We need a night-vision head for a customer who runs desert patrol trucks and pays for its own repairs. It has two thermal cameras: one the crew points by hand and leaves, and one that pans and tilts from the cab. We expect about 100 heads a year. Aim for a build cost under €3,500 without the cameras, and no more than €5,000 of tooling in total. Their workshop must be able to change a camera, or take off the moving unit, with hand tools.

It bolts in front of the windscreen to four M6 threads in one line, 86 and 120 mm each side of centre. Stay within 360 mm wide, 600 high, 400 deep and 9 kg. The fixed lens must be at least 420 mm above the mounting face to see over the bonnet, adjustable 20° each side and from level to 10° down. The other camera, about 1 kg in its housing, turns 90° each way at 60°/s and tilts 20° up to 30° down at 30°/s. Nothing that moves may come lower than 100 mm, because of the wipers.

Reckon with a 250 N road shock downwards, a 100 N shove on either camera, and 7.2 N m held at each powered joint with the power off. It lives outdoors at up to 50 °C, in dust and under hoses, so IP66. Supply is 24 V, 40 W at most, through the truck's 12-contact M23 plug, which comes from the left. A MIL-DTL-5015 shell 28 service receptacle also goes on the left. The stop switch in the cab must kill the motion but leave the video on. The cameras are the ones they already stock: 58 x 57 x 72 mm, 360 g, 12 V, 6 W with the window heater, two M4 threads beneath and four M2.5 on a 37 mm circle in front.

The designer's answer:

**What the truck asks of the head**

1. **Loads.** The 250 N shock acts at worst on the pan axis, 204 mm ahead of the stand: 250 × 0.204 = 51 N m. A shove on top of the fixed camera, 533 mm up, gives about the same moment at the feet. Wind at 130 km/h presses about 6.5 N on the moving camera's front, or 0.5 N m about the tilt axis. Its 1.1 kg adds 0.4 N m at 30° down. I rate tilt at 1.5 N m and pan, which is nearly balanced, at 1 N m, both with 2 N m peaks.

**Two cameras inside 360 x 600 mm**

2. **The moving camera hangs below the fixed one.** Side by side, the moving hood sweeps a circle of about 252 mm and the fixed hood, turned 20°, needs about 131 mm: 383 mm, too wide. With the moving unit on top, a fixed lens at 420 mm puts its hood's top at 458 mm. The drive and second camera add 237 mm: 695 mm, too high. So a top plate at 393 mm carries the fixed camera above and the pan drive beneath.

3. **The pan axis is 204 mm out.** At 30° down the hood's rear reaches 126 mm back from the axis. The shelf reaches 53 mm forward. That leaves 25 mm between them. With the tilt axis at 260 mm, the hood's lowest point is 121 mm up.

**A stand that is light but not springy**

4. **One flat upright of 7.94 mm aluminium plate**, its stem 95 mm wide. Steel of equal bending stiffness would be 5.5 mm thick and twice as heavy, which the 9 kg limit discourages. At the row of three 5.5 mm shelf holes, 51 N m on 78.5 mm of net width gives 62 MPa. 6061-T6 yields above 240 MPa.

5. **Milled feet, shelf and seat block; plate gussets and cheeks.** They are screwed, so a bent piece can be replaced alone. A backward shove loads each of the four M5 foot screws with 51 N m / (4 × 9 mm) = 1.4 kN, against a proof load of about 6 kN.

6. **Stiffness is the stand's weak side.** I estimate the first nodding frequency at about 10 Hz, close to wheel hop, so the picture may shake on rough tracks. Slots in the upright's wings take straps to the truck if a road test asks for them.

**Holding 7.2 N m without power**

7. **Worm drives, not spur or planetary gears with brakes.** Each brake would be another part to buy and to power. A 2:1 spur pair and a 60-tooth wheel give 120:1, and a lead angle of 4.6° should lock. Both axes share the type of motor, worm, worm bearings and spur gears, which serves the cost aim and keeps the customer's spares few.

8. **Torque at the motor.** Pan at 60°/s is 1,200 motor rpm; tilt at 30°/s is 600. At 40% efficiency they need 1 / (120 × 0.4) = 21 mN m and 31 mN m, and a 2 N m peak needs 42. The 35 mm stepper holds 120 mN m at 1 A, so about 84 at the 0.7 A limit. What is left at 1,200 rpm must be measured.

9. **Gears at the holding torque.** 7.2 N m at 24.1 mm radius is 300 N on the teeth. The worm is case-hardened 16MnCr5 and the wheels are throated phosphor bronze, so contact is along a line. I estimate 290 MPa on the flank against about 400 allowed. A 100 N shove at the moving hood's far edges loads the teeth nearly twice as much, and the drives aren't yet strong enough for that. There is no slip clutch. Two dowels in each housing take the thrust.

10. **Pan bearings.** Two 6804s stand 24 mm apart. A 100 N shove at the lowest edge of the hood, 228 mm below the lower one at 30° down, loads it with 100 × 252 / 24 = 1.05 kN, against a static rating of about 2.3 kN. A wave washer preloads the pair with 100 N; a 5 g rebound pushes the hanging 1.9 kg up with 93 N.

11. **Tilt bearings.** A 12 mm stainless shaft runs in two flanged 6801s, one on each side of the wheel. A 100 N sideways shove on the hood's far lip, 140 mm away, loads each with 14 N m / 38 mm = 370 N, against a static rating of about 0.9 kN.

12. **Absolute Hall sensors** read a ring magnet on the pan shaft and a small one in the tilt wheel, so nothing needs homing.

**Pointing the fixed camera by hand**

13. **A ball swivel.** A 48 mm radius ball sits in a 45° seat in the top plate, drawn down by one M6 screw. Separate turn and nod brackets would need two clamps. At 3.5 N m the screw pulls 3.5 / (0.2 × 6 mm) = 2.9 kN. With friction of 0.15 at 34 mm radius, the seat alone holds about 21 N m. A sideways shove on the hood's upper front lip, 125 mm from the ball's centre, gives 12.5 N m. A spanner reaches the screw through a window in the upright.

**Keeping dust and hoses out**

14. **One hood for both cameras**, sawn from a 6063 extrusion with a 3 mm wall. That makes 200 a year from one modest die. Milling each from solid would waste most of the block, and a casting die would break the tooling limit. The moving hood hangs inverted, so its long lip is below the lens and only 13 mm shades it from above.

15. **Seals.** Housings close metal to metal on O-rings, shafts run in lip seals, and screws that lead from outside into a dry room have bonded seals or O-rings. The drum clears the turntable by 0.5 mm.

**Power and leads**

16. **Separate rails.** Cameras take 12 W, motors 20 V × 0.7 A = 14 W and the service socket 3 W. At 85% conversion that is 34 W. The motor rail goes out to the cab switch and back; the cameras have their own 12 V rail, so video stays on.

17. **No loose cable at the moving camera.** An eight-way slip ring sits in the pan shaft's 12.5 mm bore. The camera lead passes through the hollow tilt shaft and yoke. Some inner leads bend tighter than three diameters; before release those runs must be eased, or checked against the makers' bend limits.

**Making it, 100 a year**

- Upright, gussets, cheeks: laser-cut plate, then milled. Outlines are flat and holes square to a face.
- Feet, shelf, drum halves, taper, neck, yoke, covers and worm housings: milled 6061-T6, with cutter radii in the pockets. Where one piece holds two bearing seats in line, they are bored in one pass.
- Pedestal, clamp dish, clamp cup, lens rings, cap ring: turned, with milling where needed.
- Worms: turned, hardened, polished, journals ground. Wheels and pinions: turned and hobbed. Shafts: turned stainless.
- Seat pad: milled phenolic. Service cap: turned acetal. Flat gaskets: laser-cut EPDM. Tilt shim: laser-cut stainless.
- Bought: cameras, motors, bearings, seals, sensors, slip ring, connectors, screws.

**Assembly**

1. Build two worm cartridges with their motors, and two camera units.
2. Fit the tilt wheel, yoke and shaft in the neck. Add the taper, shim and tilt cartridge; change the shim until backlash is 0.05 mm.
3. Add the turntable and pan shaft, then lower drum, wheel and pan cartridge. Slide that into mesh and close the drum.
4. Hang the drive from the top plate and clamp the fixed camera above.
5. Build the stand and bracket, slide the top plate in from the front, plug in three leads and close the right cheek.

**Service.** Two plugged shafts through plate and drum reach the turntable's four M3 screws as the drive pans them round, so the tilt unit comes off with the drum shut. A rear cover comes off with two screws; one of them, driven into a third hole once its blanking screw is out, jacks it out. With its plug pulled and its two M5 mount screws out, the camera slides out forwards. The fixed one's screws are reached once its pedestal is unclamped and lifted.

**Check against the brief**

- Mounting threads and connectors: met, M6 holes at 103 ± 17 = 86 and 120 mm, M23 and shell 28 on the left.
- Stocked cameras: met, 58 x 57 x 72 mm, held by their M4 and M2.5 threads.
- Width 326 mm, height 533 mm at full nod, depth about 334 mm: met, against 360 x 600 x 400 mm.
- Mass: to be tested. The budget is 7 kg, but a fuller sum comes nearer 8 kg, against 9 kg.
- Fixed lens: met, 469 mm at its lowest against 420. Hand aim: met, 25° each side, 3° up to 12° down, against 20° and level to 10° down.
- Moving parts above 100 mm: met, 121 mm.
- Pan and tilt angles with the 1 kg camera: met, 90° each way, 20° up and 30° down. Speeds: to be tested.
- 250 N shock: met for a single one. Even 3 × 62 = 186 MPa at the edges of the stem's holes is under 240 MPa, with about 250 N on each of the two M5 screws that hold the bracket's floor. Fatigue at those holes has to be worked out for repeated shocks.
- 100 N shove: met for feet, pan and tilt bearings; the swivel's grip is to be tested. Missed at the moving hood's far edges: there it gives up to 14 N m about the tilt axis and 12.5 N m about the pan axis, and the joints are rated to hold 7.2 N m. At 24.1 mm radius that is 580 N on the tilt teeth and 520 N on the pan teeth. Flank pressure grows with the square root of the load, so the 290 MPa becomes about 404 and 382 MPa, against about 400 allowed: too much for tilt, and hardly any margin for pan. Before release, both worm drives must be made strong enough to hold these moments: the wheels' width, the worm bearings' thrust rating and each wheel's hold on its shaft have to be worked out for them. The model doesn't have this change yet: it still has the drives rated to hold 7.2 N m.
- 7.2 N m without power: to be tested, under vibration too.
- IP66: to be tested. 50 °C: to be tested; I estimate the tilt board at 80 °C, which its parts must be rated for.
- 40 W: met, 34 W. Stop switch: met, it breaks only the motor rail.
- Hand-tool repair: met. If the pan drive no longer turns, the moving unit comes out with the top plate.
- Build cost and tooling: not costed; quotes are needed against €3,500 and €5,000 before release. Common gear trains, one hood section and no castings serve them.

design.py (build123d, millimetres) builds the pieces and their assembly, and ends with product, the parts list, where each made piece names the folder of its shop programs. Its other words: bodies: what moves as one, the first standing still; joins: how the copies of a body hold; joints: a tree, each at 0 in the pose drawn; holds_by: the pair that keeps a setting, or hand, or load; flexible: thin and springy; couples: gears, screws, belts and cables; cables: drawn only; order: each copy with the way it comes from, and how far; show: about six seconds of the product at work; stands: false if it is held, hung or bolted down; mounted: what a wall, door or bench holds; part_of: the larger machine; yearly: how many are made in a year; spec: the ratings, loads, sizes and flows of such a product; drives: what moves each axis; tools: tool points with their payload. Part 1 of 4:

FILE: design.py
"""Vehicle night-vision head: a plate stand with one fixed and one pan-tilt thermal camera."""
import math
from functools import cache

from build123d import *


# ---- Stock, threads and fits
PLATE = 7.94  # 5/16 inch plate
SHEET, GAP = 1.5, 1.15  # gasket sheet, and what it is squeezed to
LEAD_IN = 0.4
SLIP = 0.02  # comes off a shaft that is pushed in by hand
PRESS, DOWEL_PRESS = 0.01, 0.02  # come off a bearing's seat (M7) and a dowel's hole
PITCH = {2.5: 0.45, 3: 0.5, 4: 0.7, 5: 0.8, 6: 1, 8: 1.25, 10: 1, 20: 1.5}
CORE = {2.5: 2.05, 3: 2.5, 4: 3.3, 5: 4.2, 6: 5, 8: 6.8, 10: 9, 20: 18.5}
CLEAR = {2.5: 2.9, 3: 3.4, 4: 4.5, 5: 5.5, 6: 6.6, 8: 9}
SINK = {3: 6.8, 5: 11.3}  # ISO 10642 heads
HEAD_DROP = SINK[3] / 2 - 1.12 * 3  # how far an M3 head sinks under the face
SUNK_D, SUNK_DEPTH = 7.5, 4.2  # counterbore for an M4 cap screw
LOW_D = 6.2  # counterbore for an M3 screw
SMALL_R, MID_R, BIG_R = 3.5, 5, 6.5  # inside corners of pockets
LAND, LAND_PLAY = 5.5, 0.4  # raised round each screw of the flat gasket: the screw clamps metal, and the squeeze is set
GROOVE = {1: (1.35, 0.75), 1.5: (2, 1.15), 2: (2.7, 1.6)}  # width and depth for an O-ring's cord: squeezed 20 to 25%, filled to under 80%
JOINT_CORD, JOINT_LAND = 1.5, 1  # the housings close metal to metal on an O-ring, with a land each side of its groove
BONDED, BONDED_T = {3: (3.6, 7.5), 4: (4.5, 7), 5: (5.7, 9)}, 1  # bonded seals under screw heads
DOWEL, DOWEL_L, SHORT_DOWEL, LONG_DOWEL, REAMER_RUN = 3, 10, 6, 12, 1.5

# ---- Stand
PAD_L, PAD_W, PAD_T, PAD_Y = 120, 58, 12, -19
ANCHOR_X, ANCHOR_HEAD, PAD_POCKET, PAD_SKIN = 17, (11, 6.5), (112, 50), 2.5  # two M6 screws hold each block to the vehicle
FOOT_X, FOOT_L, FOOT_W, FOOT_T, FOOT_H = 103, 104, 41, 10, 33
FOOT_CREST, FOOT_TOE, FOOT_BACK, FOOT_ARCH = 4, 37, 8, 11
RIB_X, RIB_T, RIB_R = 19, 6, 10
BOLT_X, BOLT_Y = 35, -24
FOOT_SCREW_Z = 17
SOLE_POCKET = 52, -35, -6, 7  # length, front, rear, depth
BASE_W, BASE_Z, SHOULDER_Z, SHOULDER_R, HIP_X = 312, 20, 71, 24, 78
ARCH_W, ARCH_Z, ARCH_R = 76, 63, 18
STEM_W, STEM_LOW, STEM_HIGH, TOP_Z, WING_R = 95, 98, 258, 393, 14
STRAP_X, STRAP_Z, STRAP_L, STRAP_W = 75, 320, 36, 7
WINDOW_Z, WINDOW_W, WINDOW_H = 349, 78, 66  # behind the bracket, where the stem carries no moment; a spanner reaches the aiming screw through it
WING_POCKET_X, WING_RIM, WING_POCKET_DEPTH = 56, 6, 6  # in the wings' backs
SHELF_Z, SHELF_W, SHELF_T, SHELF_ROOT, SHELF_RIB, SHELF_BACK, SHELF_R = 209.5, 53, 13.5, 23.5, 7.5, 10, 7
SHELF_SCREWS, SHELF_SCREW_Z, SHELF_POCKET = (-38, 0, 38), -8, (28, -45, -15, 11.5)
SEAT_PAD_L, SEAT_PAD_W, SEAT_PAD_T = 88, 38, 3  # a hard packing: the bracket is bolted solid to shelf and upright
SEAT_L, SEAT_BACK, SEAT_FRONT, SEAT_STEP, SEAT_H, SEAT_R = 97, 4, 47, 21, 32.5, 6
SEAT_BOLT_X, SEAT_BOLT_Y = 24, -27
SEAT_POCKET = 30, 35, 29.5
WASHER_D, WASHER_T = 28, 3  # ISO 7094
SEAT_Z = SHELF_Z + SEAT_PAD_T

# ---- Bracket
INNER, TOP_L, TOP_T = 94, 250, 9.5
FLOOR_Z, FLOOR_T, FLOOR_L, TONGUE_T, TONGUE_W, TONGUE_L = 304.5, 9.5, 132, 11.5, 54, 108
NOTCH_Y, NOTCH_W, NOTCH_MOUTH = -66, 36, 60
CHEEK_NOSE, CHEEK_R, CHEEK_FOOT = 25, 20, 141
CHEEK_TOP_SCREWS, CHEEK_LOW_SCREWS = (-157, -197, -237), (-8, -66, -124)
CHEEK_POCKET_DEPTH, CHEEK_POCKET_Z, CHEEK_POCKET_Y, CHEEK_RIM = 6, (317, 381), (-8, -205), 8
BLOCK_LAND = -58, 362  # the left cheek stays solid behind the connector block
GUSSET_TOP, GUSSET_LOW_SCREWS, GUSSET_TOP_SCREWS, GUSSET_EDGE = 114, (-17, -38), (-17, -99), 5.5
TOP_REAR_X, FLOOR_REAR_X = 30, 10  # screws from behind
TOP_POCKETS = [(-40, 40, -48, -15), (-32, 32, -169, -124), (-33, 33, -244, -232)]  # lightening
TOP_POCKET_DEPTH, FLOOR_POCKET = 7.5, (33, -95, 16, 44, 7.5)  # lightening
BLOCK_LEG, BLOCK_W, BLOCK_Y = 46, 54, -29
BLOCK_SCREW_Y, BLOCK_SCREW_DROP, BLOCK_DROP, BLOCK_RING = 19, 14, 21, (10, 1.5)
BLOCK_POCKETS = [(42, 9.5), (30, 15)]  # for the socket's barrel and its solder cups
LANYARD_X, LANYARD_Z, LANYARD_D = -15, -13, 3
SOCKET_FLANGE, SOCKET_HOLES, SOCKET_T, SOCKET_NOSE = 50.8, 39.7, 2.5, 19  # box receptacle MIL-DTL-5015, shell 28
SOCKET_THREAD, SOCKET_PITCH, SOCKET_BARREL, SOCKET_CUPS = 44.45, 25.4 / 18, (41.3, 10), (26, 14.5)  # 1.750-18 UNS, and the back of that shell
CAP_RING_D, CAP_RING_Z, CAP_RING_GROOVE, CAP_Z = 50, 4, (23.8, 8, 9.5), 24.5  # the lanyard's loop lies in the groove
CAP_D, CAP_H, CAP_GRIP_D, CAP_GRIP_H, CAP_LOBES, CAP_FLUTE_R, CAP_FLUTE_AT = 45, 31.5, 54, 13, 6, 9, 32
CAP_THREAD, CAP_PITCH, CAP_THREAD_L, CAP_DEPTH, CAP_SPIGOT, CAP_HOLLOW = 38, 1.5, 14, 22, 11, 32
INLET_Y, INLET_Z, INLET_D, INLET_THREAD = -41, 277, 27, 20  # M23 receptacle, screwed in by M20 x 1.5
BOX_Y, BOX_L, BOX_W, BOX_H, BOX_WALL, BOX_SIDE, BOX_SCREW, BOX_SUNK = -32, 52, 52, 46, 2.5, 6, 20, 3.2
BOX_BOSS = 5
COVER_L, COVER_W, COVER_H, COVER_FRONT, COVER_SCREW = 72, 59, 34, 5, (31.5, 25)
COVER_SOCKETS, COVER_SOCKET_Z, LEAD_WAYS = (-20, 0, 20), 23, (0, 130, 0)  # for the leads of fixed camera, head and service socket
LEAD_POLES = 4, 8, 6  # no plug fits another's socket; each has 12 V on pin 1 and its return on pin 2
LEAD_INSERT, LEAD_PIN, LEAD_PIN_CIRCLE = (5.4, 5), (0.6, 4), 3.4
LEAD_SOCKET_STEM, LEAD_SOCKET_H, LEAD_THREAD_L, LEAD_PLUG_L, LEAD_PLUG_ARM = (10, 6), 9, 6, 11, 18  # M8 connectors, IEC 61076-2-104
HATCH = 28, 32
POWER_L, POWER_W, POWER_HOLES, STANDOFF, PCB = 56, 42, (50, 28), 6, 1.6
POWER_PLUGS = {"inlet": (0, -13), "camera": (-24.5, 0), "head": (0, 17), "service": (24.5, 0)}  # JST PH; the inlet's is PHD
CHEEK_X = INNER / 2 + PLATE
GUSSET_X = TONGUE_W / 2 + PLATE
GUSSET_Z = SEAT_Z + SEAT_STEP
SEAT_EDGE = SEAT_STEP - SEAT_L / 2 + GUSSET_X  # the shoulders fall at 45 degrees
UNDER_Z = TOP_Z - TOP_T
DECK_Z = FLOOR_Z + FLOOR_T
TONGUE_Z = FLOOR_Z - TONGUE_T

# ---- Camera unit: its base is z = 0 and it looks along -y
HOOD_W, HOOD_H, HOOD_R = 84, 83, 10
HOOD_WALL, SEAT_WALL, MOUTH_WALL = 3, 2.5, 2  # as extruded, at the milled seats of the two plates, and from there out
SEAT_RUN, RAMP = 0.5, 30  # a seat is longer than its plate is thick, and a ramp leads the O-ring in
VISOR_W, VISOR_DROP, VISOR_R = 40, 17, 8
HOOD_FRONT, HOOD_REAR, FRONT_LEAN, REAR_LEAN = 66, 56, 11, 15
LENS_Z, FACE_Y, FACE_T = 45, -53, 6
RING_D, RING_T, RING_BORE, RING_RIM, RING_RISE, RING_SCREWS = 46, 2, 22, 30, 0.6, 37
SNOUT_D, SNOUT_RING, WINDOW_D, WINDOW_T, SCREW_RING = 24.8, (25, 1.5), 22, 2, (3, 1)  # the camera's nose with its heated window
CAMERA_W, CAMERA_H, CAMERA_L, CAMERA_R, CAMERA_SCREWS, CAMERA_PLUG_X = 58, 57, 72, 10, (-32, 0), -18
CARRIER_W, CARRIER_FRONT, CARRIER_POST, CARRIER_TOP, CARRIER_SUNK, REAR_SCREWS = 16, 42, 8, 62, 6.5, (12, 54)
REAR_Y, REAR_T, PLATE_PLAY, PLATE_SKIN, PLATE_RIM = 48, 6, 0.15, 2, 4.5
JACK_Z = 38  # a rear screw driven in here bears on the carrier and draws the cover
CORD = 2  # of the O-rings round face plate and rear cover, fitted with silicone grease
MOUNT_Y, MOUNT_T, MOUNT_RING, MOUNT_RING_X = 14, 5.5, (40, 1.5), -7.5
VENT_AT = 22, 41
VENT_HOLE, VENT_STEM = 6.2, 9
LEAD_X, LEAD_HOLE = -21, 9
PEDESTAL_Y, PEDESTAL_D, PEDESTAL_H, COLUMN_D, COLUMN_H = -87, 82, 25, 67, 43
AIM, NOD, AIM_RANGE, NOD_RANGE = -17, 10, 25, (-3, 12)  # the fixed camera is aimed by hand: to each side of straight ahead, and down from level
BALL_R, BALL_Z, BALL_FOOT, PEDESTAL_HOLE = 48, 32, -40.5, 58  # the pedestal's foot is a ball, centred so far over the top plate, in a 45 degree seat
PEDESTAL_BORE, PEDESTAL_ROOM, PEDESTAL_BOSS, SPOT_D, GLAND_WAY, GLAND_SEAT = 48, -8, 12, 15, 17, 8
PEDESTAL_RECESSES = [(38, -10, -25), (32.5, -25, -32)]  # radius, top and bottom
DISH_R, DISH_D, DISH_NOSE, DISH_RIM, DISH_SPIGOT, DISH_FLOOR = 54, 72, 63, 3, 1, (16.5, -46.5)  # a shell round the ball's centre, under the top plate
DISH_NOTCH = -18, -1, 9  # for the camera's lead: its inner end, front and rear
AIM_SCREW, CUP_D, CUP_CONE, CUP_Z = (6, 60), 20, 9, -59  # at 3.5 N m it draws the ball in with 3 kN, which holds 25 N m
CAMERA_Z = LENS_Z - CAMERA_H / 2
CORD_GROOVE_W, CORD_ROOM = GROOVE[CORD]

# ---- Worm cartridge, alike on both axes: the worm lies along z and meshes at z = 0, the wheel is at -x and the motor at +x
MODULE, TEETH, WORM_D, PRESSURE, BACKLASH, WHEEL_W = 0.8, 60, 10, 20, 0.05, 6
THREAD_END, JOURNAL_Z, WORM_TIP, WORM_TOP, WORM_FLAT = 7, 15, -25.4, 29.6, 3.5
WORM_NUT, WORM_NUT_PITCH, WORM_RELIEF = 6, 0.75, 1.5  # the nut is set to take the end float out of both bearings, and thread locker holds it there
WORM_NUT_SIZE = 10, 3  # ISO 4035, flats and height: it bears on the inner ring alone, and turns clear of the pan board's pins
WORM_BEARING, BEARING_LIP = (8, 16, 5, 18), 1.1  # F688: bore, outside, width, flange
CLIP_D, CLIP_GROOVE, CLIP_T = 7.6, 0.9, 0.8  # DIN 471 8 x 0.8
CLIP_SHIM = 8, 10, 0.5  # on the inner ring: it keeps the circlip's lugs off the outer one
MESH_SHIM, MESH_SLOT, RIM_RELIEF = 0.3, 0.25, (0.6, 1)  # the tilt mesh is set by a shim, the pan mesh in slots; the walls are eased for the wheel's rim
WALL_Z, WALL_T, WALL_UNDER, WALL_OVER, SPINE_X, SPINE_Y = 16, 4, -9.5, 10.5, 4.8, -9.5  # a wall each side of the mesh, and the spine that joins them
SPUR_MODULE, PINION_TEETH, SPUR_TEETH, SPUR_Z, SPUR_W, PINION_HUB, SPUR_HUB, SET_Z = 0.5, 32, 64, 22.5, 3, 11, 14, 27.5
MOTOR_S, MOTOR_L, MOTOR_HOLES, MOTOR_PILOT, MOTOR_D, MOTOR_SHAFT, MOTOR_FLAT = 35, 28, 26, 22, 5, 13.5, 2  # NEMA 14
MOTOR_SUNK, MOTOR_SLOT = 1.4, 7
HELIX = math.degrees(math.asin(MODULE / WORM_D))
WHEEL_R = MODULE * TEETH / 2 / math.cos(math.radians(HELIX))
WORM_LEAD = 2 * math.pi * WHEEL_R / TEETH
WORM_ROOT, WORM_OUTER = WORM_D / 2 - 1.25 * MODULE, WORM_D / 2 + MODULE
CENTRES = WHEEL_R + WORM_D / 2
THROAT_R, HOB_R, RIM_R = WORM_D / 2 - MODULE, WORM_D / 2 + 1.25 * MODULE, WHEEL_R + 1.5 * MODULE  # the wheel's throat and its roots curve round the worm's axis
MOTOR_X = SPUR_MODULE * (PINION_TEETH + SPUR_TEETH) / 2
WALL_FACE = WALL_Z + WALL_T
AXIS_L, AXIS_W, AXIS_HOLES = 40, 36, (34, 30)  # axis board
AXIS_PLUGS = {"in": (16.2, -5.5), "motor": (16, 6), "out": (-16.2, -5.5), "hall": (-16.1, 6)}  # JST PHD for the harness, GH for motor and sensor
HALL_L, HALL_W, HALL_T, HALL_HOLES, HALL_EDGE = 25.5, 11, 3, 17, 8  # absolute angle sensor

# ---- Pan drive: z = 0 is the plane of the worm
PAN_Y, PAN_Z, PAN, PAN_RANGE = -204, 362, 30, 90
DRUM_D, DRUM_BOTTOM, DRUM_SEAM = 91, -21.5, -1.5
DRUM_REAR, DRUM_CORNER, DRUM_WALL, DRUM_BACK, DRUM_ROOM = 85, 5, 4, 6, 18.5
CASE_SCREWS, CASE_SEAT, CASE_DOWELS, DOWEL_DEPTH = [(-27.5, -27.5), (27.5, -27.5), (-9, 80), (9, 80)], 8, [(0, -41), (40, 80)], 6
HANG_SCREWS, HANG_BOSS = [(-38, 0), (38, 0), (-39, 58), (39, 58)], 4.5
PAN_BEARING, PAN_SEAL, BEARING_BOSS, LIP_D, SPIGOT_D, SPIGOT_H = (20, 32, 7), (25, 32, 4), 37, 28, 34, 1.5  # 6804
WAVE_BORE, WAVE_D, WAVE_T, WAVE_H = 26.4, 31.6, 0.5, 1.6  # 3 high when free; it preloads the upper bearing, which slides in its seat
LOW_BEARING_Z, HIGH_BEARING_Z, LEDGE_Z = -16, 8, -13.5
PAN_BORE, PAN_SHOULDER, PAN_FLANGE_D, PAN_FLANGE_T, PAN_FLANGE_SCREWS, PAN_RING = 12.5, 23.5, 42, 3.5, 36, (25, 1.5)
SLIP_RING_D, SLIP_RING_L, SLIP_RING_Z, SLIP_CORE_D, SLIP_CORE_H, HARNESS_SLOT = 12.4, 20, -6, 5, 3, (3.5, 2.3)
NUT_D, NUT_T, NUT_PITCH, NUT_NOTCH, NUT_NOTCH_AT, NUT_NOTCH_DEPTH, PAN_TOP = 25.5, 4, 1, 4, 13.25, 2, 19.5
ACCESS_WAYS, ACCESS_D = (200, 340), 7  # pan brings each of the turntable's four screws under one of these shafts
KEY, KEY_L, KEY_Z, KEY_SHAFT, KEY_HUB = 3, 14, -1.8, 1.8, 1.4  # DIN 6885
PAN_HUB, WEB_D, WEB_T = 28, 41, 3
VANE_D, VANE_T, VANE_W, VANE_R, STOP_R, STOP_DEPTH, HOME, OVERRUN = 45, 5.5, 7, 28, 25.5, 7, 270, 3
PAN_MAGNET, PAN_MAGNET_T, PAN_HALL_R = (26, 42), 4, 20  # a ring, magnetised across, over the sensor's inner edge
PAN_LUGS, PAN_LUG_W, PAN_LUG_L = [(-31, 22.5), (34, 53)], 8, 18  # each has a slot for a dowel between two screws
PAN_LUG_SCREW, PAN_LUG_DOWEL, PAN_WINDOW = 5.8, 4, 25
LOOP_WAY, LOOP_R, LOOP_HOLE, LOOP_W, LOOP_DEPTH, ROOF_RING, DRUM_GLAND = 150, 25.5, 10, 14, 7, (52, 1.5), (-35.5, -11)
DRUM_TOP = UNDER_Z - PAN_Z
STOP_WAYS = [HOME + k * (PAN_RANGE + OVERRUN + math.degrees(math.asin((VANE_W + DOWEL) / 2 / STOP_R))) for k in (-1, 1)]

# ---- Panning body and yoke: the origin is where the two axes cross
TILT_Z, TILT_UP, TILT_DOWN = 260, 20, 30
TABLE_Z, TABLE_T = 75, 5
BODY_D, BOSS_X, BOSS_Z, BOSS_LOW, BOSS_HIGH, BOSS_BLEND, BOSS_CLIP = 67, 37, 20.5, 18, 26, 7, 4
COLLAR_LINE = 0.5, 0.3  # width and depth of the line round the taper, under its bosses
NECK_FLAT, NECK_TOP, NECK_BOTTOM, CHIN_Y, CHIN_Z, CHIN_R = 25.5, 12, -14, 15, 2, 8
BODY_WALL, COLLAR_X, THROAT, LUG_T, NECK_WALL = 2.5, 23.5, (17, 26.5), 4, 17.5
TABLE_SCREW, TABLE_SUNK, NECK_SCREW, NECK_DOWEL_Y, NECK_DOWEL_DEPTH = (31, 20.5), (8, 3), (20, 19), 13, 4.5
NECK_STEPS = [(-24, 24, 7.7), (-24, 16.5, 2), (-16.5, 16.5, -7.5), (-14.3, 14.3, -11.8)]  # front, rear and floor
HOUSING_W, HOUSING_LUG, HOUSING_LUG_Y, TUNNEL_W = 34, 3, 14, 10
TILT_BEARING, TILT_SEAL, TILT_RING, HUB_PLAY, TILT_HALL_Y = (12, 21, 5, 23), (12, 21, 4), (12, 1.5), 0.05, -12.5  # F6801
YOKE_W, YOKE_L, YOKE_T, EAR_T, EAR_R, YOKE_R, YOKE_Z = 62, 62, 7, 5, 12, 5, -30
BLIND_DEPTH, TILT_FLANGE_T, TILT_FLANGE_R, TILT_FLANGE_L, EAR_SCREW, EAR_DOWEL, TILT_FLANGE_CORNER = 3.8, 2.5, 8.7, 33, 8.5, 10.5, 5
EAR_BOSS_D, EAR_BOSS_H, EAR_BOSS_HOLE, EAR_THREAD, EAR_CORE = 6, 2.4, 6.3, 5.6, 6.4  # two bosses stand in the shaft's flange, so that their threads end blind in the ear
TILT_BORE, TILT_BORE_END, SLOT_X, SLOT_L, SLOT_W, SLOT_WAY = 7, 3.5, 9.5, 10, 5, 110
HUB_SCREW, HUB_SCREW_X, HUB_SCREW_WAYS, DIMPLE = (5, 6), -10, (SLOT_WAY, 40), 2.4  # cone points in dimples of the shaft
TILT_HUB, TILT_SHOULDER, DISC_R, SECTOR, DOG, DOG_R = 20, 14.5, 11.3, (48, 122), (196, 208), 13.5
TILT_INDEX, TILT_MAGNET, TILT_MAGNET_T, TILT_MAGNET_SUNK, DUCT_D, DUCT_Z = 160, 5, 3, 2.9, 4.2, -20.6
EAR_CAP_T, EAR_CAP_WALL, EAR_CAP_SKIN, EAR_CAP_LOW, EAR_CAP_BOSS, EAR_SUNK, EAR_CORD = 9.4, 3, 1.6, -28.5, 5, (8, 2.8), 1
MOUNT_SUNK_D = 9.5
TILT_BOARD_L, TILT_BOARD_W, TILT_BOARD_X, TILT_BOARD_Z, TILT_HOLES = 40, 33, -22.5, 44.5, ((-6, 17), 12.5)  # it stands on the worm housing, its x downward
TILT_PLUGS = {"in": -9.6, "out": 1.4, "hall": 11, "motor": 11}  # along its top edge, all open upward, the motor's on its back
RACK_BAR, RACK_T, RACK_PAD, RACK_FOOT, RACK_SCREW_Y = 6, 3.5, 1, 33.5, 5.5
POST_H, HOLDER_AT = 13, 17.5  # the short wall rises behind the motor and carries the leads' clip
HOLDER_BORE, HOLDER_WALL, HOLDER_W, HOLDER_MOUTH, HOLDER_REACH = 4.4, 1.2, 8, 2, 8.5
PAN_LOW = TILT_Z + TABLE_Z - PAN_Z

DOWN = (Align.CENTER, Align.CENTER, Align.MAX)
UP = (Align.CENTER, Align.CENTER, Align.MIN)


# ---- Features that many pieces share
def polar(r, angle):
    return r * math.cos(math.radians(angle)), r * math.sin(math.radians(angle))


def corners(x, y, about=(0, 0)):
    return [(about[0] + i * x, about[1] + j * y) for j in (-1, 1) for i in (-1, 1)]


def on(points, z):
    return [(x, y, z) for x, y in points]


def facing(at, out):
    """A place on a face whose outward normal is out."""
    return Plane(origin=at, z_dir=out).location


def under(points, z):
    return [facing(p, (0, 0, -1)) for p in on(points, z)]


def drill(d, depth):
    Cylinder(d / 2, depth, align=DOWN, mode=Mode.SUBTRACT)


def tap(d, depth, through=False):
    drill(d, depth)
    if not through:
        drill(CORE[d], depth + 3 * PITCH[d])


def mouth(d, width=LEAD_IN):
    Cone(d / 2, d / 2 + width, width, align=DOWN, mode=Mode.SUBTRACT)


def seat(d, depth):
    drill(d, depth)
    mouth(d)


def counterbore(d, depth, head=SUNK_D, sunk=SUNK_DEPTH):
    drill(CLEAR[d], depth)
    drill(head, sunk)


def countersink(d, depth):
    drill(CLEAR[d], depth)
    mouth(CLEAR[d], (SINK[d] - CLEAR[d]) / 2)


def ring_seat(bore, cord):
    """Outer diameter and depth of the groove for an O-ring."""
    return bore + 2 * GROOVE[cord][0], GROOVE[cord][1]


def ring_groove(bore, cord):
    d, depth = ring_seat(bore, cord)
    with BuildPart(mode=Mode.PRIVATE) as groove:
        turned((bore / 2, 0), (bore / 2, -depth), (d / 2, -depth), (d / 2, 0))
    return groove.part


def outline(*points):
    """A polygon; a third number rounds that corner."""
    with BuildSketch() as s:
        area = sum(a[0] * b[1] - a[1] * b[0] for a, b in zip(points, points[1:] + points[:1]))
        Polygon(*[p[:2] for p in points][::1 if area > 0 else -1], align=None)
        for x, y, r in (p for p in points if len(p) > 2):
            fillet(s.vertices().sort_by_distance((x, y, 0))[0], r)
    return s.sketch


def both_sides(*half):
    return outline(*half, *[(-p[0], *p[1:]) for p in reversed(half)])


def grown(sketch, amount):
    with BuildSketch() as s:
        for face in sketch.faces():
            add(offset(face, amount, mode=Mode.PRIVATE))
    return s.sketch


def prism(sketch, start, end, plane=Plane.XY, mode=Mode.ADD):
    """Extrudes a sketch between two heights over a plane."""
    extrude(plane.offset(start) * sketch, end - start, dir=plane.z_dir, mode=mode)


def cut(sketch, start, end, plane=Plane.XY):
    prism(sketch, start, end, plane, Mode.SUBTRACT)


def oblong(x0, x1, y0, y1, r=0):
    return outline(*[(x, y, r) if r else (x, y) for x, y in ((x0, y0), (x1, y0), (x1, y1), (x0, y1))])


def turned(*profile, mode=Mode.ADD):
    """Revolves points (radius, z) about z."""
    revolve(Plane.XZ * outline(*profile), Axis.Z, mode=mode)


def turned_with_ball(r, *profile):
    """Like turned; the side from the last point back to the first lies on a ball round the origin."""
    with BuildSketch(Plane.XZ, mode=Mode.PRIVATE) as s:
        with BuildLine():
            Polyline(*profile)
            RadiusArc(profile[-1], profile[0], r)
        make_face()
    revolve(s.sketch, Axis.Z)


def flat_piece(rim, t, holes=(), d=0):
    with BuildPart() as p:
        with BuildSketch():
            add(rim)
            if holes:
                with Locations(*holes):
                    Circle(d / 2, mode=Mode.SUBTRACT)
        extrude(amount=t)
    return p.part


def joint_groove(track, face, into, cord=JOINT_CORD):
    """An O-ring's groove along the rim of track, from the face at that height up (1) or down (-1)."""
    width, depth = GROOVE[cord]
    cut(grown(track, width / 2) - grown(track, -width / 2), *sorted((face, face + into * depth)))


def disc(d, at=(0, 0)):
    with BuildSketch() as s:
        with Locations(at):
            Circle(d / 2)
    return s.sketch


# ---- Stand
def make_base_block():
    bolts, anchors = ([(-x, BOLT_Y), (x, BOLT_Y)] for x in (BOLT_X, ANCHOR_X))
    with BuildPart() as p:
        prism(oblong(-PAD_L / 2, PAD_L / 2, PAD_Y - PAD_W / 2, PAD_Y + PAD_W / 2, 3), 0, PAD_T)
        with BuildSketch() as room:
            with Locations((0, PAD_Y)):
                RectangleRounded(*PAD_POCKET, MID_R)
            with Locations((-(BOLT_X + ANCHOR_X) / 2, BOLT_Y), ((BOLT_X + ANCHOR_X) / 2, BOLT_Y)):
                SlotCenterToCenter(BOLT_X - ANCHOR_X, 16, mode=Mode.SUBTRACT)
        cut(room.sketch, 0, PAD_T - PAD_SKIN)
        with Locations(*on(bolts, PAD_T)):
            tap(8, PAD_T, through=True)
        with Locations(*on(anchors, PAD_T)):
            counterbore(6, PAD_T, *ANCHOR_HEAD)
    return p.part


def make_foot():
    with BuildPart() as p:
        side = outline((0, 0), (0, FOOT_H), (-FOOT_CREST, FOOT_H), (-FOOT_TOE, FOOT_T), (-FOOT_W, FOOT_T), (-FOOT_W, 0))
        prism(side, -FOOT_L / 2, FOOT_L / 2, Plane.YZ)
        prism(both_sides((FOOT_L / 2, 0), (FOOT_L / 2, -FOOT_W, 5)), 0, FOOT_H, mode=Mode.INTERSECT)
        cut(oblong(RIB_T / 2 - RIB_X, RIB_X - RIB_T / 2, -2 * FOOT_W, -FOOT_ARCH, RIB_R), FOOT_T, FOOT_H)
        for k in (-1, 1):
            cut(oblong(k * (RIB_X + RIB_T / 2), k * FOOT_L, -2 * FOOT_W, -FOOT_BACK, RIB_R), FOOT_T, FOOT_H)
        with Locations((-BOLT_X, BOLT_Y, FOOT_T), (BOLT_X, BOLT_Y, FOOT_T)):
            drill(CLEAR[8], FOOT_T)
        with Locations(*[facing((x, 0, FOOT_SCREW_Z), (0, 1, 0)) for x in (-RIB_X, RIB_X)]):
            tap(5, 10)
        length, front, rear, depth = SOLE_POCKET
        cut(oblong(-length / 2, length / 2, front, rear, BIG_R), 0, depth)
    return p.part


FOOT_SCREWS = [(k * FOOT_X + x, PAD_T + FOOT_SCREW_Z) for k in (-1, 1) for x in (-RIB_X, RIB_X)]
SHELF_HOLES = [(x, SHELF_Z + SHELF_SCREW_Z) for x in SHELF_SCREWS]
FLOOR_HOLES = [(x, FLOOR_Z) for x in (-FLOOR_REAR_X, FLOOR_REAR_X)]
TOP_HOLES = [(x, TOP_Z - TOP_T / 2) for x in (-TOP_REAR_X, TOP_REAR_X)]


def upright_outline():
    wing = STEM_W / 2 + TOP_Z - STEM_HIGH  # the wings rise at 45 degrees
    with BuildSketch() as s:
        add(both_sides((ARCH_W / 2, ARCH_Z, ARCH_R), (ARCH_W / 2, BASE_Z, 3), (BASE_W / 2, BASE_Z, 3), (BASE_W / 2, SHOULDER_Z, SHOULDER_R),
                       (HIP_X, SHOULDER_Z, 6), (STEM_W / 2, STEM_LOW, 8), (STEM_W / 2, STEM_HIGH, 8), (wing, TOP_Z, WING_R)))
        with Locations((-STRAP_X, STRAP_Z), (STRAP_X, STRAP_Z)):
            SlotOverall(STRAP_L, STRAP_W, rotation=90, mode=Mode.SUBTRACT)
        with Locations((0, WINDOW_Z)):
            RectangleRounded(WINDOW_W, WINDOW_H, 8, mode=Mode.SUBTRACT)
    return s.sketch


def wing_pocket(k):
    """It leaves a rim along the wing's edges and round its strap slot."""
    inset = WING_RIM + BIG_R
    x, top, low = WING_POCKET_X + BIG_R, TOP_Z - inset, STEM_HIGH - STEM_W / 2 + inset * math.sqrt(2)
    with BuildSketch() as s:
        add(outline((k * x, top), (k * (top - low), top), (k * x, low + x)))
        with Locations((k * STRAP_X, STRAP_Z)):
            SlotOverall(STRAP_L + 2 * inset, STRAP_W + 2 * inset, rotation=90, mode=Mode.SUBTRACT)
    return grown(s.sketch, BIG_R)


def make_upright():
    with BuildPart() as p:
        extrude(upright_outline(), PLATE)
        for k in (-1, 1):
            cut(wing_pocket(k), 0, WING_POCKET_DEPTH)
        with Locations(*on(FOOT_SCREWS + SHELF_HOLES + FLOOR_HOLES, PLATE)):
            drill(CLEAR[5], PLATE)
        with Locations(*on(TOP_HOLES, PLATE)):
            drill(CLEAR[4], PLATE)
    return p.part


SEAT_BOLTS = [(-SEAT_BOLT_X, SEAT_BOLT_Y), (SEAT_BOLT_X, SEAT_BOLT_Y)]


def make_shelf():
    with BuildPart() as p:
        prism(outline((0, 0), (-SHELF_W, 0), (-SHELF_W, -SHELF_T), (0, -SHELF_ROOT)), -STEM_W / 2, STEM_W / 2, Plane.YZ)
        prism(both_sides((STEM_W / 2, 0), (STEM_W / 2, -SHELF_W, SHELF_R)), -SHELF_ROOT, 0, mode=Mode.INTERSECT)
        cut(oblong(SHELF_RIB - STEM_W / 2, STEM_W / 2 - SHELF_RIB, -2 * SHELF_W, -SHELF_BACK, 10), -SHELF_ROOT, -SHELF_T)
        length, front, rear, depth = SHELF_POCKET
        cut(oblong(-length / 2, length / 2, front, rear, BIG_R), -depth, 0)
        with Locations(*on(SEAT_BOLTS, 0)):
            drill(CLEAR[8], SHELF_T)
        with Locations(*[facing((x, 0, SHELF_SCREW_Z), (0, 1, 0)) for x in SHELF_SCREWS]):
            tap(5, 10)
    return p.part


def make_seat_pad():
    rim = oblong(-SEAT_PAD_L / 2, SEAT_PAD_L / 2, SEAT_BOLT_Y - SEAT_PAD_W / 2, SEAT_BOLT_Y + SEAT_PAD_W / 2, 8)
    return flat_piece(rim, SEAT_PAD_T, SEAT_BOLTS, CLEAR[8])


def make_seat_block():
    with BuildPart() as p:
        front = both_sides((SEAT_L / 2, 0), (SEAT_L / 2, SEAT_EDGE), (GUSSET_X, SEAT_STEP), (TONGUE_W / 2, SEAT_STEP), (TONGUE_W / 2, SEAT_H))
        prism(front, SEAT_BACK, SEAT_FRONT, Plane.XZ)
        prism(both_sides((SEAT_L / 2, 0), (SEAT_L / 2, -SEAT_FRONT, SEAT_R)), 0, SEAT_H, mode=Mode.INTERSECT)
        length, width, depth = SEAT_POCKET
        middle = -(SEAT_BACK + SEAT_FRONT) / 2
        cut(oblong(-length / 2, length / 2, middle - width / 2, middle + width / 2, BIG_R), 0, depth)
        with Locations(*under(SEAT_BOLTS, 0)):
            tap(8, 15)
        with Locations(*[facing((k * TONGUE_W / 2, y, SEAT_STEP + GUSSET_EDGE), (k, 0, 0)) for k in (-1, 1) for y in GUSSET_LOW_SCREWS]):
            tap(4, 10)
    return p.part


# ---- Bracket; its side plates are drawn flat, x along the product's y and y up from their lower edge
GUSSET_SCREWS = [(y, GUSSET_EDGE) for y in GUSSET_LOW_SCREWS] + [(y, TONGUE_Z + GUSSET_EDGE - GUSSET_Z) for y in GUSSET_TOP_SCREWS]
CHEEK_SCREWS = [(y, TOP_Z - TOP_T / 2 - FLOOR_Z) for y in CHEEK_TOP_SCREWS] + [(y, FLOOR_T / 2) for y in CHEEK_LOW_SCREWS]
BLOCK_SCREWS = [(BLOCK_Y + y, TOP_Z - BLOCK_SCREW_DROP - FLOOR_Z) for y in (-BLOCK_SCREW_Y, BLOCK_SCREW_Y)]
BLOCK_GLAND = BLOCK_Y, TOP_Z - BLOCK_DROP - FLOOR_Z


def gusset_outline(left):
    with BuildSketch() as s:
        add(outline((-SEAT_BACK, 0), (-SEAT_BACK, FLOOR_Z - GUSSET_Z), (-GUSSET_TOP, FLOOR_Z - GUSSET_Z, 1), (-SEAT_FRONT, 0)))
        if left:
            add(disc(INLET_D + 1, (INLET_Y, INLET_Z - GUSSET_Z)), mode=Mode.SUBTRACT)
    return s.sketch


def make_left_gusset():
    with BuildPart() as p:
        extrude(gusset_outline(True), PLATE)
        with Locations(*under(GUSSET_SCREWS, 0)):
            counterbore(4, PLATE)
    return p.part


def make_right_gusset():
    with BuildPart() as p:
        extrude(gusset_outline(False), PLATE)
        with Locations(*on(GUSSET_SCREWS, PLATE)):
            counterbore(4, PLATE)
    return p.part


def cheek_outline():
    high = TOP_Z - FLOOR_Z
    return outline((0, 0), (0, high), (-TOP_L, high, 2), (-TOP_L, high - CHEEK_NOSE, CHEEK_R), (-CHEEK_FOOT, 0, 6))


def cheek_pocket(left):
    (low, high), (rear, front) = (z - FLOOR_Z for z in CHEEK_POCKET_Z), CHEEK_POCKET_Y
    slope = (TOP_Z - FLOOR_Z - CHEEK_NOSE) / (TOP_L - CHEEK_FOOT)
    y, z = BLOCK_LAND[0], BLOCK_LAND[1] - FLOOR_Z
    back = [(y, high), (y, z), (rear, z)] if left else [(rear, high)]
    rim = [(rear, low), (-CHEEK_FOOT - (low - CHEEK_RIM) / slope, low), (front, CHEEK_RIM - (front + CHEEK_FOOT) * slope), (front, high), *back]
    return outline(*[(*corner, 8.5) for corner in rim])


def make_left_cheek():
    with BuildPart() as p:
        extrude(cheek_outline(), PLATE)
        cut(cheek_pocket(True), PLATE - CHEEK_POCKET_DEPTH, PLATE)
        with Locations(*under(CHEEK_SCREWS, 0)):
            counterbore(4, PLATE)
        with Locations(*on(BLOCK_SCREWS, PLATE)):
            drill(CLEAR[4], PLATE)
        with Locations((*BLOCK_GLAND, PLATE)):
            tap(8, PLATE, through=True)  # for a gland
        with Locations(*under([BLOCK_GLAND], 0)):
            drill(*ring_seat(*BLOCK_RING))
    return p.part


def make_right_cheek():
    with BuildPart() as p:
        extrude(cheek_outline(), PLATE)
        cut(cheek_pocket(False), 0, CHEEK_POCKET_DEPTH)
        with Locations(*on(CHEEK_SCREWS, PLATE)):
            counterbore(4, PLATE)
    return p.part


BOX_SCREWS = corners(BOX_SCREW, BOX_SCREW)
COVER_SCREWS = corners(*COVER_SCREW)
POWER_SCREWS = corners(POWER_HOLES[0] / 2, POWER_HOLES[1] / 2)


def at_box(points):
    return [(x, y + BOX_Y) for x, y in points]


def make_floor():
    with BuildPart() as p:
        prism(oblong(-INNER / 2, INNER / 2, -FLOOR_L, 0), 0, FLOOR_T)
        prism(oblong(-TONGUE_W / 2, TONGUE_W / 2, -TONGUE_L, 0), -TONGUE_T, 0)
        cut(both_sides((NOTCH_W / 2, NOTCH_Y, 10), (NOTCH_W / 2, -TONGUE_L), (NOTCH_MOUTH / 2, -FLOOR_L)), -TONGUE_T, FLOOR_T)
        cut(oblong(-HATCH[0] / 2, HATCH[0] / 2, BOX_Y - HATCH[1] / 2, BOX_Y + HATCH[1] / 2, MID_R), -TONGUE_T, FLOOR_T)
        x, y, width, length, depth = FLOOR_POCKET
        for k in (-1, 1):
            cut(oblong(k * x - width / 2, k * x + width / 2, y - length / 2, y + length / 2, MID_R), FLOOR_T - depth, FLOOR_T)
        joint_groove(Pos(0, BOX_Y) * cover_track(), FLOOR_T, -1)
        joint_groove(Pos(0, BOX_Y) * inlet_track(), -TONGUE_T, 1)
        with Locations(*on(at_box(BOX_SCREWS), FLOOR_T)):
            counterbore(3, FLOOR_T + TONGUE_T, LOW_D, BOX_SUNK)
        with Locations(*on(at_box(POWER_SCREWS), FLOOR_T)):
            tap(2.5, 7.5)
        with Locations(*on(at_box(COVER_SCREWS), FLOOR_T)):
            tap(3, FLOOR_T, through=True)
        for k in (-1, 1):
            with Locations(*[facing((k * INNER / 2, y, FLOOR_T / 2), (k, 0, 0)) for y in CHEEK_LOW_SCREWS]):
                tap(4, 10)
            with Locations(facing((k * TONGUE_W / 2, GUSSET_TOP_SCREWS[0], GUSSET_EDGE - TONGUE_T), (k, 0, 0))):
                tap(4, 9.5)
            with Locations(facing((k * TONGUE_W / 2, GUSSET_TOP_SCREWS[1], GUSSET_EDGE - TONGUE_T), (k, 0, 0))):
                tap(4, (TONGUE_W - NOTCH_W) / 2, through=True)
            with Locations(facing((k * FLOOR_REAR_X, 0, 0), (0, 1, 0))):
                tap(5, 10)
    return p.part


BALL_SEAT = BALL_R * math.sqrt(2) - BALL_Z - PEDESTAL_HOLE / 2  # the width of the cone that touches the ball
ACCESS = [polar(math.hypot(*TABLE_SCREW), a) for a in ACCESS_WAYS]


def loop_room():
    """Room over the drum for the harness, from the shaft's top to the hole in the roof."""
    with BuildSketch() as s:
        Circle(SPIGOT_D / 2 + 0.05)
        with Locations(polar(LOOP_R / 2, LOOP_WAY)):
            SlotCenterToCenter(LOOP_R, LOOP_W, rotation=LOOP_WAY)
    return s.sketch


def make_top_plate():
    with BuildPart() as p:
        prism(oblong(-INNER / 2, INNER / 2, -TOP_L, 0), 0, TOP_T)
        for pocket in TOP_POCKETS:
            cut(oblong(*pocket, MID_R), 0, TOP_POCKET_DEPTH)
        cut(Pos(0, PAN_Y) * loop_room(), 0, LOOP_DEPTH)
        with Locations((0, PEDESTAL_Y, TOP_T)):
            drill(PEDESTAL_HOLE, TOP_T)
            mouth(PEDESTAL_HOLE, BALL_SEAT)
        with Locations(*[(x, y + PAN_Y, TOP_T) for x, y in HANG_SCREWS]):
            countersink(5, TOP_T)
        with Locations(*[(x, y + PAN_Y, TOP_T) for x, y in ACCESS]):
            tap(8, TOP_T, through=True)  # plugged
        with Locations(*[facing((k * INNER / 2, y, TOP_T / 2), (k, 0, 0)) for k in (-1, 1) for y in CHEEK_TOP_SCREWS],
                       *[facing((x, 0, TOP_T / 2), (0, 1, 0)) for x, _ in TOP_HOLES]):
            tap(4, 9.5)
    return p.part


SOCKET_FACE = Plane(origin=(-BLOCK_LEG / 2, 0, -BLOCK_LEG / 2), x_dir=(0, 1, 0), z_dir=(-1, 0, -1))
SOCKET_SCREWS = corners(SOCKET_HOLES / 2, SOCKET_HOLES / 2)


def make_connector_block():
    with BuildPart() as p:
        prism(outline((0, 0), (-BLOCK_LEG, 0, 0.5), (0, -BLOCK_LEG, 0.5)), -BLOCK_W / 2, BLOCK_W / 2, Plane.XZ)
        with Locations(SOCKET_FACE):
            for pocket in BLOCK_POCKETS:
                drill(*pocket)
            with Locations(*SOCKET_SCREWS):
                Cylinder(LAND / 2, GAP, align=UP)
            with Locations(*on(SOCKET_SCREWS, GAP)):
                tap(3, 6.5)
        with Locations(*[facing((0, y, -BLOCK_SCREW_DROP), (1, 0, 0)) for y in (-BLOCK_SCREW_Y, BLOCK_SCREW_Y)]):
            tap(4, 10)
        with Locations(facing((0, 0, -BLOCK_DROP), (1, 0, 0))):
            drill(CLEAR[8], 14)
        with Locations(facing((LANYARD_X, -BLOCK_W / 2, LANYARD_Z), (0, -1, 0))):
            drill(LANYARD_D, 4)
    return p.part


def socket_flange():
    return oblong(-SOCKET_FLANGE / 2, SOCKET_FLANGE / 2, -SOCKET_FLANGE / 2, SOCKET_FLANGE / 2, 4)


def make_socket_gasket():
    return flat_piece(socket_flange() - disc(BLOCK_POCKETS[0][0]), SHEET, SOCKET_SCREWS, LAND + LAND_PLAY)


SOCKET_END = SOCKET_T + SOCKET_NOSE
CAP_FLOOR, CAP_RELIEF_Z = SOCKET_END + GAP, SOCKET_END + GAP - 3
CAP_RING_TOP = [(CAP_THREAD / 2 - 0.9, CAP_Z + CAP_SPIGOT), (CAP_THREAD / 2, CAP_Z + CAP_SPIGOT - 0.9), (CAP_THREAD / 2, CAP_Z), (CAP_RING_D / 2 - 1, CAP_Z),
                (CAP_RING_D / 2, CAP_Z - 1)]
CAP_RELIEF = CAP_THREAD / 2 - 1.1, CAP_Z, CAP_Z + 2.5


def make_cap_ring():
    """It screws onto the socket and carries the black cap."""
    r = CAP_RING_D / 2
    with BuildPart() as p:
        turned((0, CAP_Z + CAP_SPIGOT), *CAP_RING_TOP, (r, CAP_RING_Z), (SOCKET_THREAD / 2, CAP_RING_Z), (SOCKET_THREAD / 2, CAP_FLOOR), (0, CAP_FLOOR))
        for root, low, high in (CAP_RING_GROOVE, CAP_RELIEF):
            turned((root, low), (r, low), (r, high), (root, high), mode=Mode.SUBTRACT)
        with Locations((0, 0, CAP_Z + CAP_SPIGOT)):
            drill(CAP_HOLLOW, CAP_SPIGOT)
    return p.part


def make_cap_gasket():
    return flat_piece(disc(SOCKET_THREAD - 2), SHEET)


CAP_OUTSIDE = [(CAP_D / 2 - 0.5, 0), (CAP_D / 2, 0.5), (CAP_D / 2, CAP_H - CAP_GRIP_H - 3), (CAP_GRIP_D / 2, CAP_H - CAP_GRIP_H + 1.5),
               (CAP_GRIP_D / 2, CAP_H - 2), (CAP_GRIP_D / 2 - 2, CAP_H)]


def make_service_cap():
    with BuildPart() as p:
        turned((0, CAP_H), (0, CAP_DEPTH), (CAP_THREAD / 2, CAP_DEPTH), (CAP_THREAD / 2, 0), *CAP_OUTSIDE)
        with BuildSketch():
            with PolarLocations(CAP_FLUTE_AT, CAP_LOBES):
                Circle(CAP_FLUTE_R)
        extrude(amount=CAP_H, mode=Mode.SUBTRACT)
    return p.part


def box_room(x0, x1, y0, y1, screws):
    """The inside of a milled box, with a boss at each corner."""
    with BuildSketch() as s:
        add(oblong(x0 + MID_R, x1 - MID_R, y0 + MID_R, y1 - MID_R))
        with Locations(*screws):
            Circle(BOX_BOSS + MID_R, mode=Mode.SUBTRACT)
    return grown(s.sketch, MID_R)


def inlet_rim():
    return oblong(-BOX_L / 2, BOX_L / 2, -BOX_W / 2, BOX_W / 2, 3)


def inlet_room():
    return box_room(BOX_SIDE - BOX_L / 2, BOX_L / 2 - BOX_WALL, BOX_WALL - BOX_W / 2, BOX_W / 2 - BOX_WALL, BOX_SCREWS)


def make_inlet_box():
    with BuildPart() as p:
        prism(inlet_rim(), -BOX_H, 0)
        cut(inlet_room(), BOX_WALL - BOX_H, 0)
        with Locations(*BOX_SCREWS):
            tap(3, 8.5)
        with Locations(facing((-BOX_L / 2, INLET_Y - BOX_Y, INLET_Z - TONGUE_Z), (-1, 0, 0))):
            tap(INLET_THREAD, 12, through=True)
    return p.part


def inlet_track():
    """The O-ring runs outside the box's screws, whose heads lie under the power cover."""
    x, y = (BOX_L - BOX_WALL) / 2, (BOX_W - BOX_WALL) / 2
    return oblong(-x, x, -y, y, MID_R)


def cover_rim():
    return oblong(-COVER_L / 2, COVER_L / 2, -COVER_W / 2, COVER_W / 2, 4)


def cover_room():
    return box_room(BOX_WALL - COVER_L / 2, COVER_L / 2 - BOX_WALL, COVER_FRONT - COVER_W / 2, COVER_W / 2 - BOX_WALL, COVER_SCREWS)


def make_power_cover():
    with BuildPart() as p:
        prism(cover_rim(), 0, COVER_H)
        cut(cover_room(), 0, COVER_H - BOX_WALL)
        with Locations(*on(COVER_SCREWS, COVER_H)):
            drill(CLEAR[3], COVER_H)
        with Locations(*[facing((x, -COVER_W / 2, COVER_SOCKET_Z), (0, -1, 0)) for x in COVER_SOCKETS]):
            tap(LEAD_SOCKET_STEM[0], COVER_FRONT + 3, through=True)
    return p.part


def cover_track():
    return grown(cover_room(), BOX_WALL / 2)


def make_power_board():
    return flat_piece(oblong(-POWER_L / 2, POWER_L / 2, -POWER_W / 2, POWER_W / 2, 2), PCB, POWER_SCREWS, 2.7)


# ---- Camera unit
MOUNT_SCREWS = [(0, -MOUNT_Y), (0, MOUNT_Y)]
RING_HOLES = [polar(RING_SCREWS / 2, 90 * k) for k in range(4)]


def hood_section(inset=0):
    outer = both_sides((HOOD_W / 2, 0, HOOD_R), (HOOD_W / 2, HOOD_H - VISOR_DROP, VISOR_R), (VISOR_W / 2, HOOD_H, VISOR_R))
    return grown(outer, -inset) if inset else outer


HOOD_SEAT_L = FACE_T + 2 * SEAT_RUN
RAMP_L = (SEAT_WALL - MOUTH_WALL) / math.tan(math.radians(RAMP))
HOOD_SEATS = [(FACE_Y + FACE_T + SEAT_RUN, -1), (REAR_Y - SEAT_RUN, 1)]  # each seat's shoulder, and the way out

def make_hood():
    front, rear = (HOOD_H * math.tan(math.radians(a)) for a in (FRONT_LEAN, REAR_LEAN))
    with BuildPart() as p:
        prism(hood_section() - hood_section(HOOD_WALL), -2 * HOOD_REAR, 2 * HOOD_FRONT, Plane.XZ)
        side = outline((-HOOD_FRONT + front, -HOOD_H), (HOOD_REAR - rear, -HOOD_H), (HOOD_REAR + 2 * rear, 2 * HOOD_H), (-HOOD_FRONT - 2 * front, 2 * HOOD_H))
        prism(side, -HOOD_W, HOOD_W, Plane.YZ, Mode.INTERSECT)
        for y, k in HOOD_SEATS:
            ramp = -y - k * HOOD_SEAT_L
            cut(hood_section(SEAT_WALL), -y, ramp, Plane.XZ)
            loft([Plane.XZ.offset(ramp) * hood_section(SEAT_WALL), Plane.XZ.offset(ramp - k * RAMP_L) * hood_section(MOUTH_WALL)], ruled=True, mode=Mode.SUBTRACT)
            cut(hood_section(MOUTH_WALL), ramp - k * RAMP_L, -k * 2 * HOOD_FRONT, Plane.XZ)
        with Locations(*under(MOUNT_SCREWS, 0)):
            drill(CLEAR[5], HOOD_WALL)
        with Locations(*under([(LEAD_X, 0)], 0)):
            drill(LEAD_HOLE, HOOD_WALL)
        with Locations(*under([VENT_AT], 0)):
            drill(VENT_HOLE, HOOD_WALL)
    return p.part


def bulkhead(t):
    """A plate that fills the hood, with an O-ring groove round its rim."""
    prism(hood_section(SEAT_WALL + PLATE_PLAY), 0, t)
    cut(hood_section() - hood_section(SEAT_WALL + CORD_ROOM), (t - CORD_GROOVE_W) / 2, (t + CORD_GROOVE_W) / 2)


def make_face_plate():
    with BuildPart() as p:
        bulkhead(FACE_T)
        with Locations((0, LENS_Z, FACE_T)):
            drill(SNOUT_RING[0], FACE_T)
            with Locations(*RING_HOLES):
                drill(CLEAR[2.5], FACE_T)
        with Locations(*under([(x, y + LENS_Z) for x, y in RING_HOLES], 0)):
            drill(*ring_seat(*SCREW_RING))
        with Locations(*under([(0, LENS_Z)], 0)):
            drill(*ring_seat(*SNOUT_RING))
        room = hood_section(SEAT_WALL + PLATE_RIM + SMALL_R - 1) - disc(RING_D + 2 * SMALL_R - 1, (0, LENS_Z))
        cut(grown(room, SMALL_R), 0, FACE_T - PLATE_SKIN)
    return p.part


def make_rear_cover():
    with BuildPart() as p:
        bulkhead(REAR_T)
        with BuildSketch() as room:
            add(hood_section(SEAT_WALL + PLATE_RIM + SMALL_R - 1))
            Rectangle(CARRIER_W + 2 * SMALL_R, 3 * HOOD_H, mode=Mode.SUBTRACT)
        cut(grown(room.sketch, SMALL_R), PLATE_SKIN, REAR_T)
        with Locations(*[(0, z, REAR_T) for z in REAR_SCREWS]):
            drill(CLEAR[4], REAR_T)
        with Locations((0, JACK_Z, REAR_T)):
            tap(4, REAR_T, through=True)
    return p.part


def make_carrier():
    with BuildPart() as p:
        side = outline((-CARRIER_FRONT, HOOD_WALL), (REAR_Y, HOOD_WALL), (REAR_Y, CARRIER_TOP), (REAR_Y - CARRIER_POST, CARRIER_TOP, 2),
                       (REAR_Y - CARRIER_POST, CAMERA_Z, BIG_R), (-CARRIER_FRONT, CAMERA_Z))
        prism(side, -CARRIER_W / 2, CARRIER_W / 2, Plane.YZ)
        with Locations(*under(MOUNT_SCREWS, HOOD_WALL)):
            tap(5, CAMERA_Z - HOOD_WALL, through=True)
        with Locations(*under([(0, y) for y in CAMERA_SCREWS], HOOD_WALL)):
            counterbore(4, CAMERA_Z - HOOD_WALL, SUNK_D, CARRIER_SUNK)
        with Locations(facing((0, REAR_Y, REAR_SCREWS[0]), (0, 1, 0))):
            tap(4, 9)
        with Locations(facing((0, REAR_Y, REAR_SCREWS[1]), (0, 1, 0))):
            tap(4, CARRIER_POST, through=True)
    return p.part


RING_FRONT = [(RING_D / 2, RING_T - 0.4), (RING_D / 2 - 0.4, RING_T), (RING_RIM / 2 + RING_RISE, RING_T), (RING_RIM / 2, RING_T + RING_RISE)]
RING_INSIDE = [(RING_RIM / 2 - 1, RING_T + RING_RISE), (RING_BORE / 2, 0.8), (RING_BORE / 2, 0)]


def make_lens_ring():
    with BuildPart() as p:
        turned((RING_D / 2, 0), *RING_FRONT, *RING_INSIDE)
        with Locations(*on(RING_HOLES, RING_T)):
            drill(CLEAR[2.5], RING_T)
    return p.part


# ---- The fixed camera's swivel; the origin of its three pieces is the ball's centre
def on_ball(r, z):
    return math.sqrt(r ** 2 - z ** 2), z


COLUMN_TOP, PEDESTAL_TOP, DISH_Z = COLUMN_H - BALL_Z, PEDESTAL_H - BALL_Z, -BALL_Z - TOP_T
BALL_EDGES = [on_ball(BALL_R, BALL_FOOT), (PEDESTAL_D / 2, -math.sqrt(BALL_R ** 2 - PEDESTAL_D ** 2 / 4))]
PEDESTAL_OUTSIDE = [(COLUMN_D / 2, COLUMN_TOP), (COLUMN_D / 2, PEDESTAL_TOP), (PEDESTAL_D / 2 - 1.5, PEDESTAL_TOP), (PEDESTAL_D / 2, PEDESTAL_TOP - 1.5)]
PEDESTAL_ROOF = COLUMN_TOP - GLAND_SEAT


def make_pedestal():
    with BuildPart() as p:
        turned_with_ball(BALL_R, BALL_EDGES[0], (PEDESTAL_BORE / 2, BALL_FOOT), (PEDESTAL_BORE / 2, PEDESTAL_ROOF), (PEDESTAL_BOSS / 2, PEDESTAL_ROOF),
                         (PEDESTAL_BOSS / 2, PEDESTAL_ROOM), (0, PEDESTAL_ROOM), (0, COLUMN_TOP), *PEDESTAL_OUTSIDE, BALL_EDGES[1])
        for r, top, bottom in PEDESTAL_RECESSES:
            cut(disc(2 * r), bottom, top)
        cut(disc(GLAND_WAY, (LEAD_X, 0)), BALL_FOOT, PEDESTAL_ROOF)
        with Locations(*under([(0, 0)], PEDESTAL_ROOM)):
            tap(AIM_SCREW[0], 11)
        with Locations(*on(MOUNT_SCREWS, COLUMN_TOP)):
            drill(CLEAR[5], MOUNT_T)
        with Locations(*on(MOUNT_SCREWS, COLUMN_TOP - MOUNT_T)):
            drill(SPOT_D, GLAND_SEAT - MOUNT_T)
        with Locations((LEAD_X, 0, COLUMN_TOP)):
            tap(8, GLAND_SEAT, through=True)
        add(Pos(MOUNT_RING_X, 0, COLUMN_TOP) * ring_groove(*MOUNT_RING), mode=Mode.SUBTRACT)
    return p.part


DISH_PILOT = PEDESTAL_HOLE / 2 - 0.1
DISH_INSIDE = [(DISH_PILOT - 1.2, DISH_Z + DISH_SPIGOT), DISH_FLOOR]
DISH_TOP = [(DISH_PILOT - 0.3, DISH_Z + DISH_SPIGOT), (DISH_PILOT, DISH_Z + DISH_SPIGOT - 0.3), (DISH_PILOT, DISH_Z), (DISH_D / 2, DISH_Z), (DISH_D / 2, DISH_Z - DISH_RIM)]
DISH_EDGE = on_ball(DISH_R, DISH_Z - DISH_RIM)


def dish_outline():
    """The rim is cut back in front; each of its ends meets the drum's back at one end of the aim."""
    gap = AIM_RANGE + math.degrees(math.acos((PEDESTAL_Y - PAN_Y - DRUM_REAR) / (DISH_D / 2)))
    with BuildSketch() as s:
        Circle(DISH_NOSE / 2)
        add(wedge(DISH_D / 2, gap - 90, 270 - gap))
        fillet(s.vertices().filter_by(lambda v: abs(math.hypot(v.X, v.Y) - DISH_NOSE / 2) < 0.01 and v.Y < -1), 2.5)
    return s.sketch


def make_clamp_dish():
    """It turns in the top plate; the aiming screw swings in its slot."""
    end, front, rear = DISH_NOTCH
    with BuildPart() as p:
        turned_with_ball(DISH_R, (0, -DISH_R), (0, DISH_FLOOR[1]), *DISH_INSIDE[::-1], *DISH_TOP, DISH_EDGE)
        cut(disc(DISH_D + 2) - dish_outline(), -DISH_R, DISH_Z)
        with BuildSketch() as slot:
            ends = [DISH_R * math.sin(math.radians(a)) for a in NOD_RANGE]
            with Locations((0, sum(ends) / 2)):
                SlotCenterToCenter(ends[1] - ends[0], CLEAR[AIM_SCREW[0]], rotation=90)
        cut(slot.sketch, -DISH_R, 0)
        cut(oblong(-DISH_D, end, front, rear, SMALL_R), -DISH_R, 0)
    return p.part


CUP_SEAT = [(r, r * math.tan(math.radians(CUP_CONE)) - DISH_R / math.cos(math.radians(CUP_CONE))) for r in (CUP_D / 2, CLEAR[AIM_SCREW[0]] / 2)]


def make_clamp_cup():
    """A washer whose hollow cone touches the dish all round."""
    with BuildPart() as p:
        turned(*CUP_SEAT, (CUP_SEAT[1][0], CUP_Z), (CUP_D / 2, CUP_Z))
    return p.part


# ---- Worm cartridge and wheels
RELIEF_R = WORM_ROOT - 0.1
JOURNAL_R = (WORM_BEARING[0] - SLIP) / 2
BEARING_Z = WALL_FACE + BEARING_LIP
CLIP_Z = BEARING_Z + CLIP_SHIM[2]
FLAT_Z = SPUR_Z + SPUR_W - 0.5
CLIP_FLANKS = CLIP_Z + CLIP_T - CLIP_GROOVE, CLIP_Z + CLIP_T
NUT_RELIEF = WORM_NUT / 2 - 0.6, -BEARING_Z - 0.3, WORM_RELIEF - BEARING_Z - 0.3
GROOVE_ROOT = WORM_LEAD / 2 - 2.5 * MODULE * math.tan(math.radians(PRESSURE))
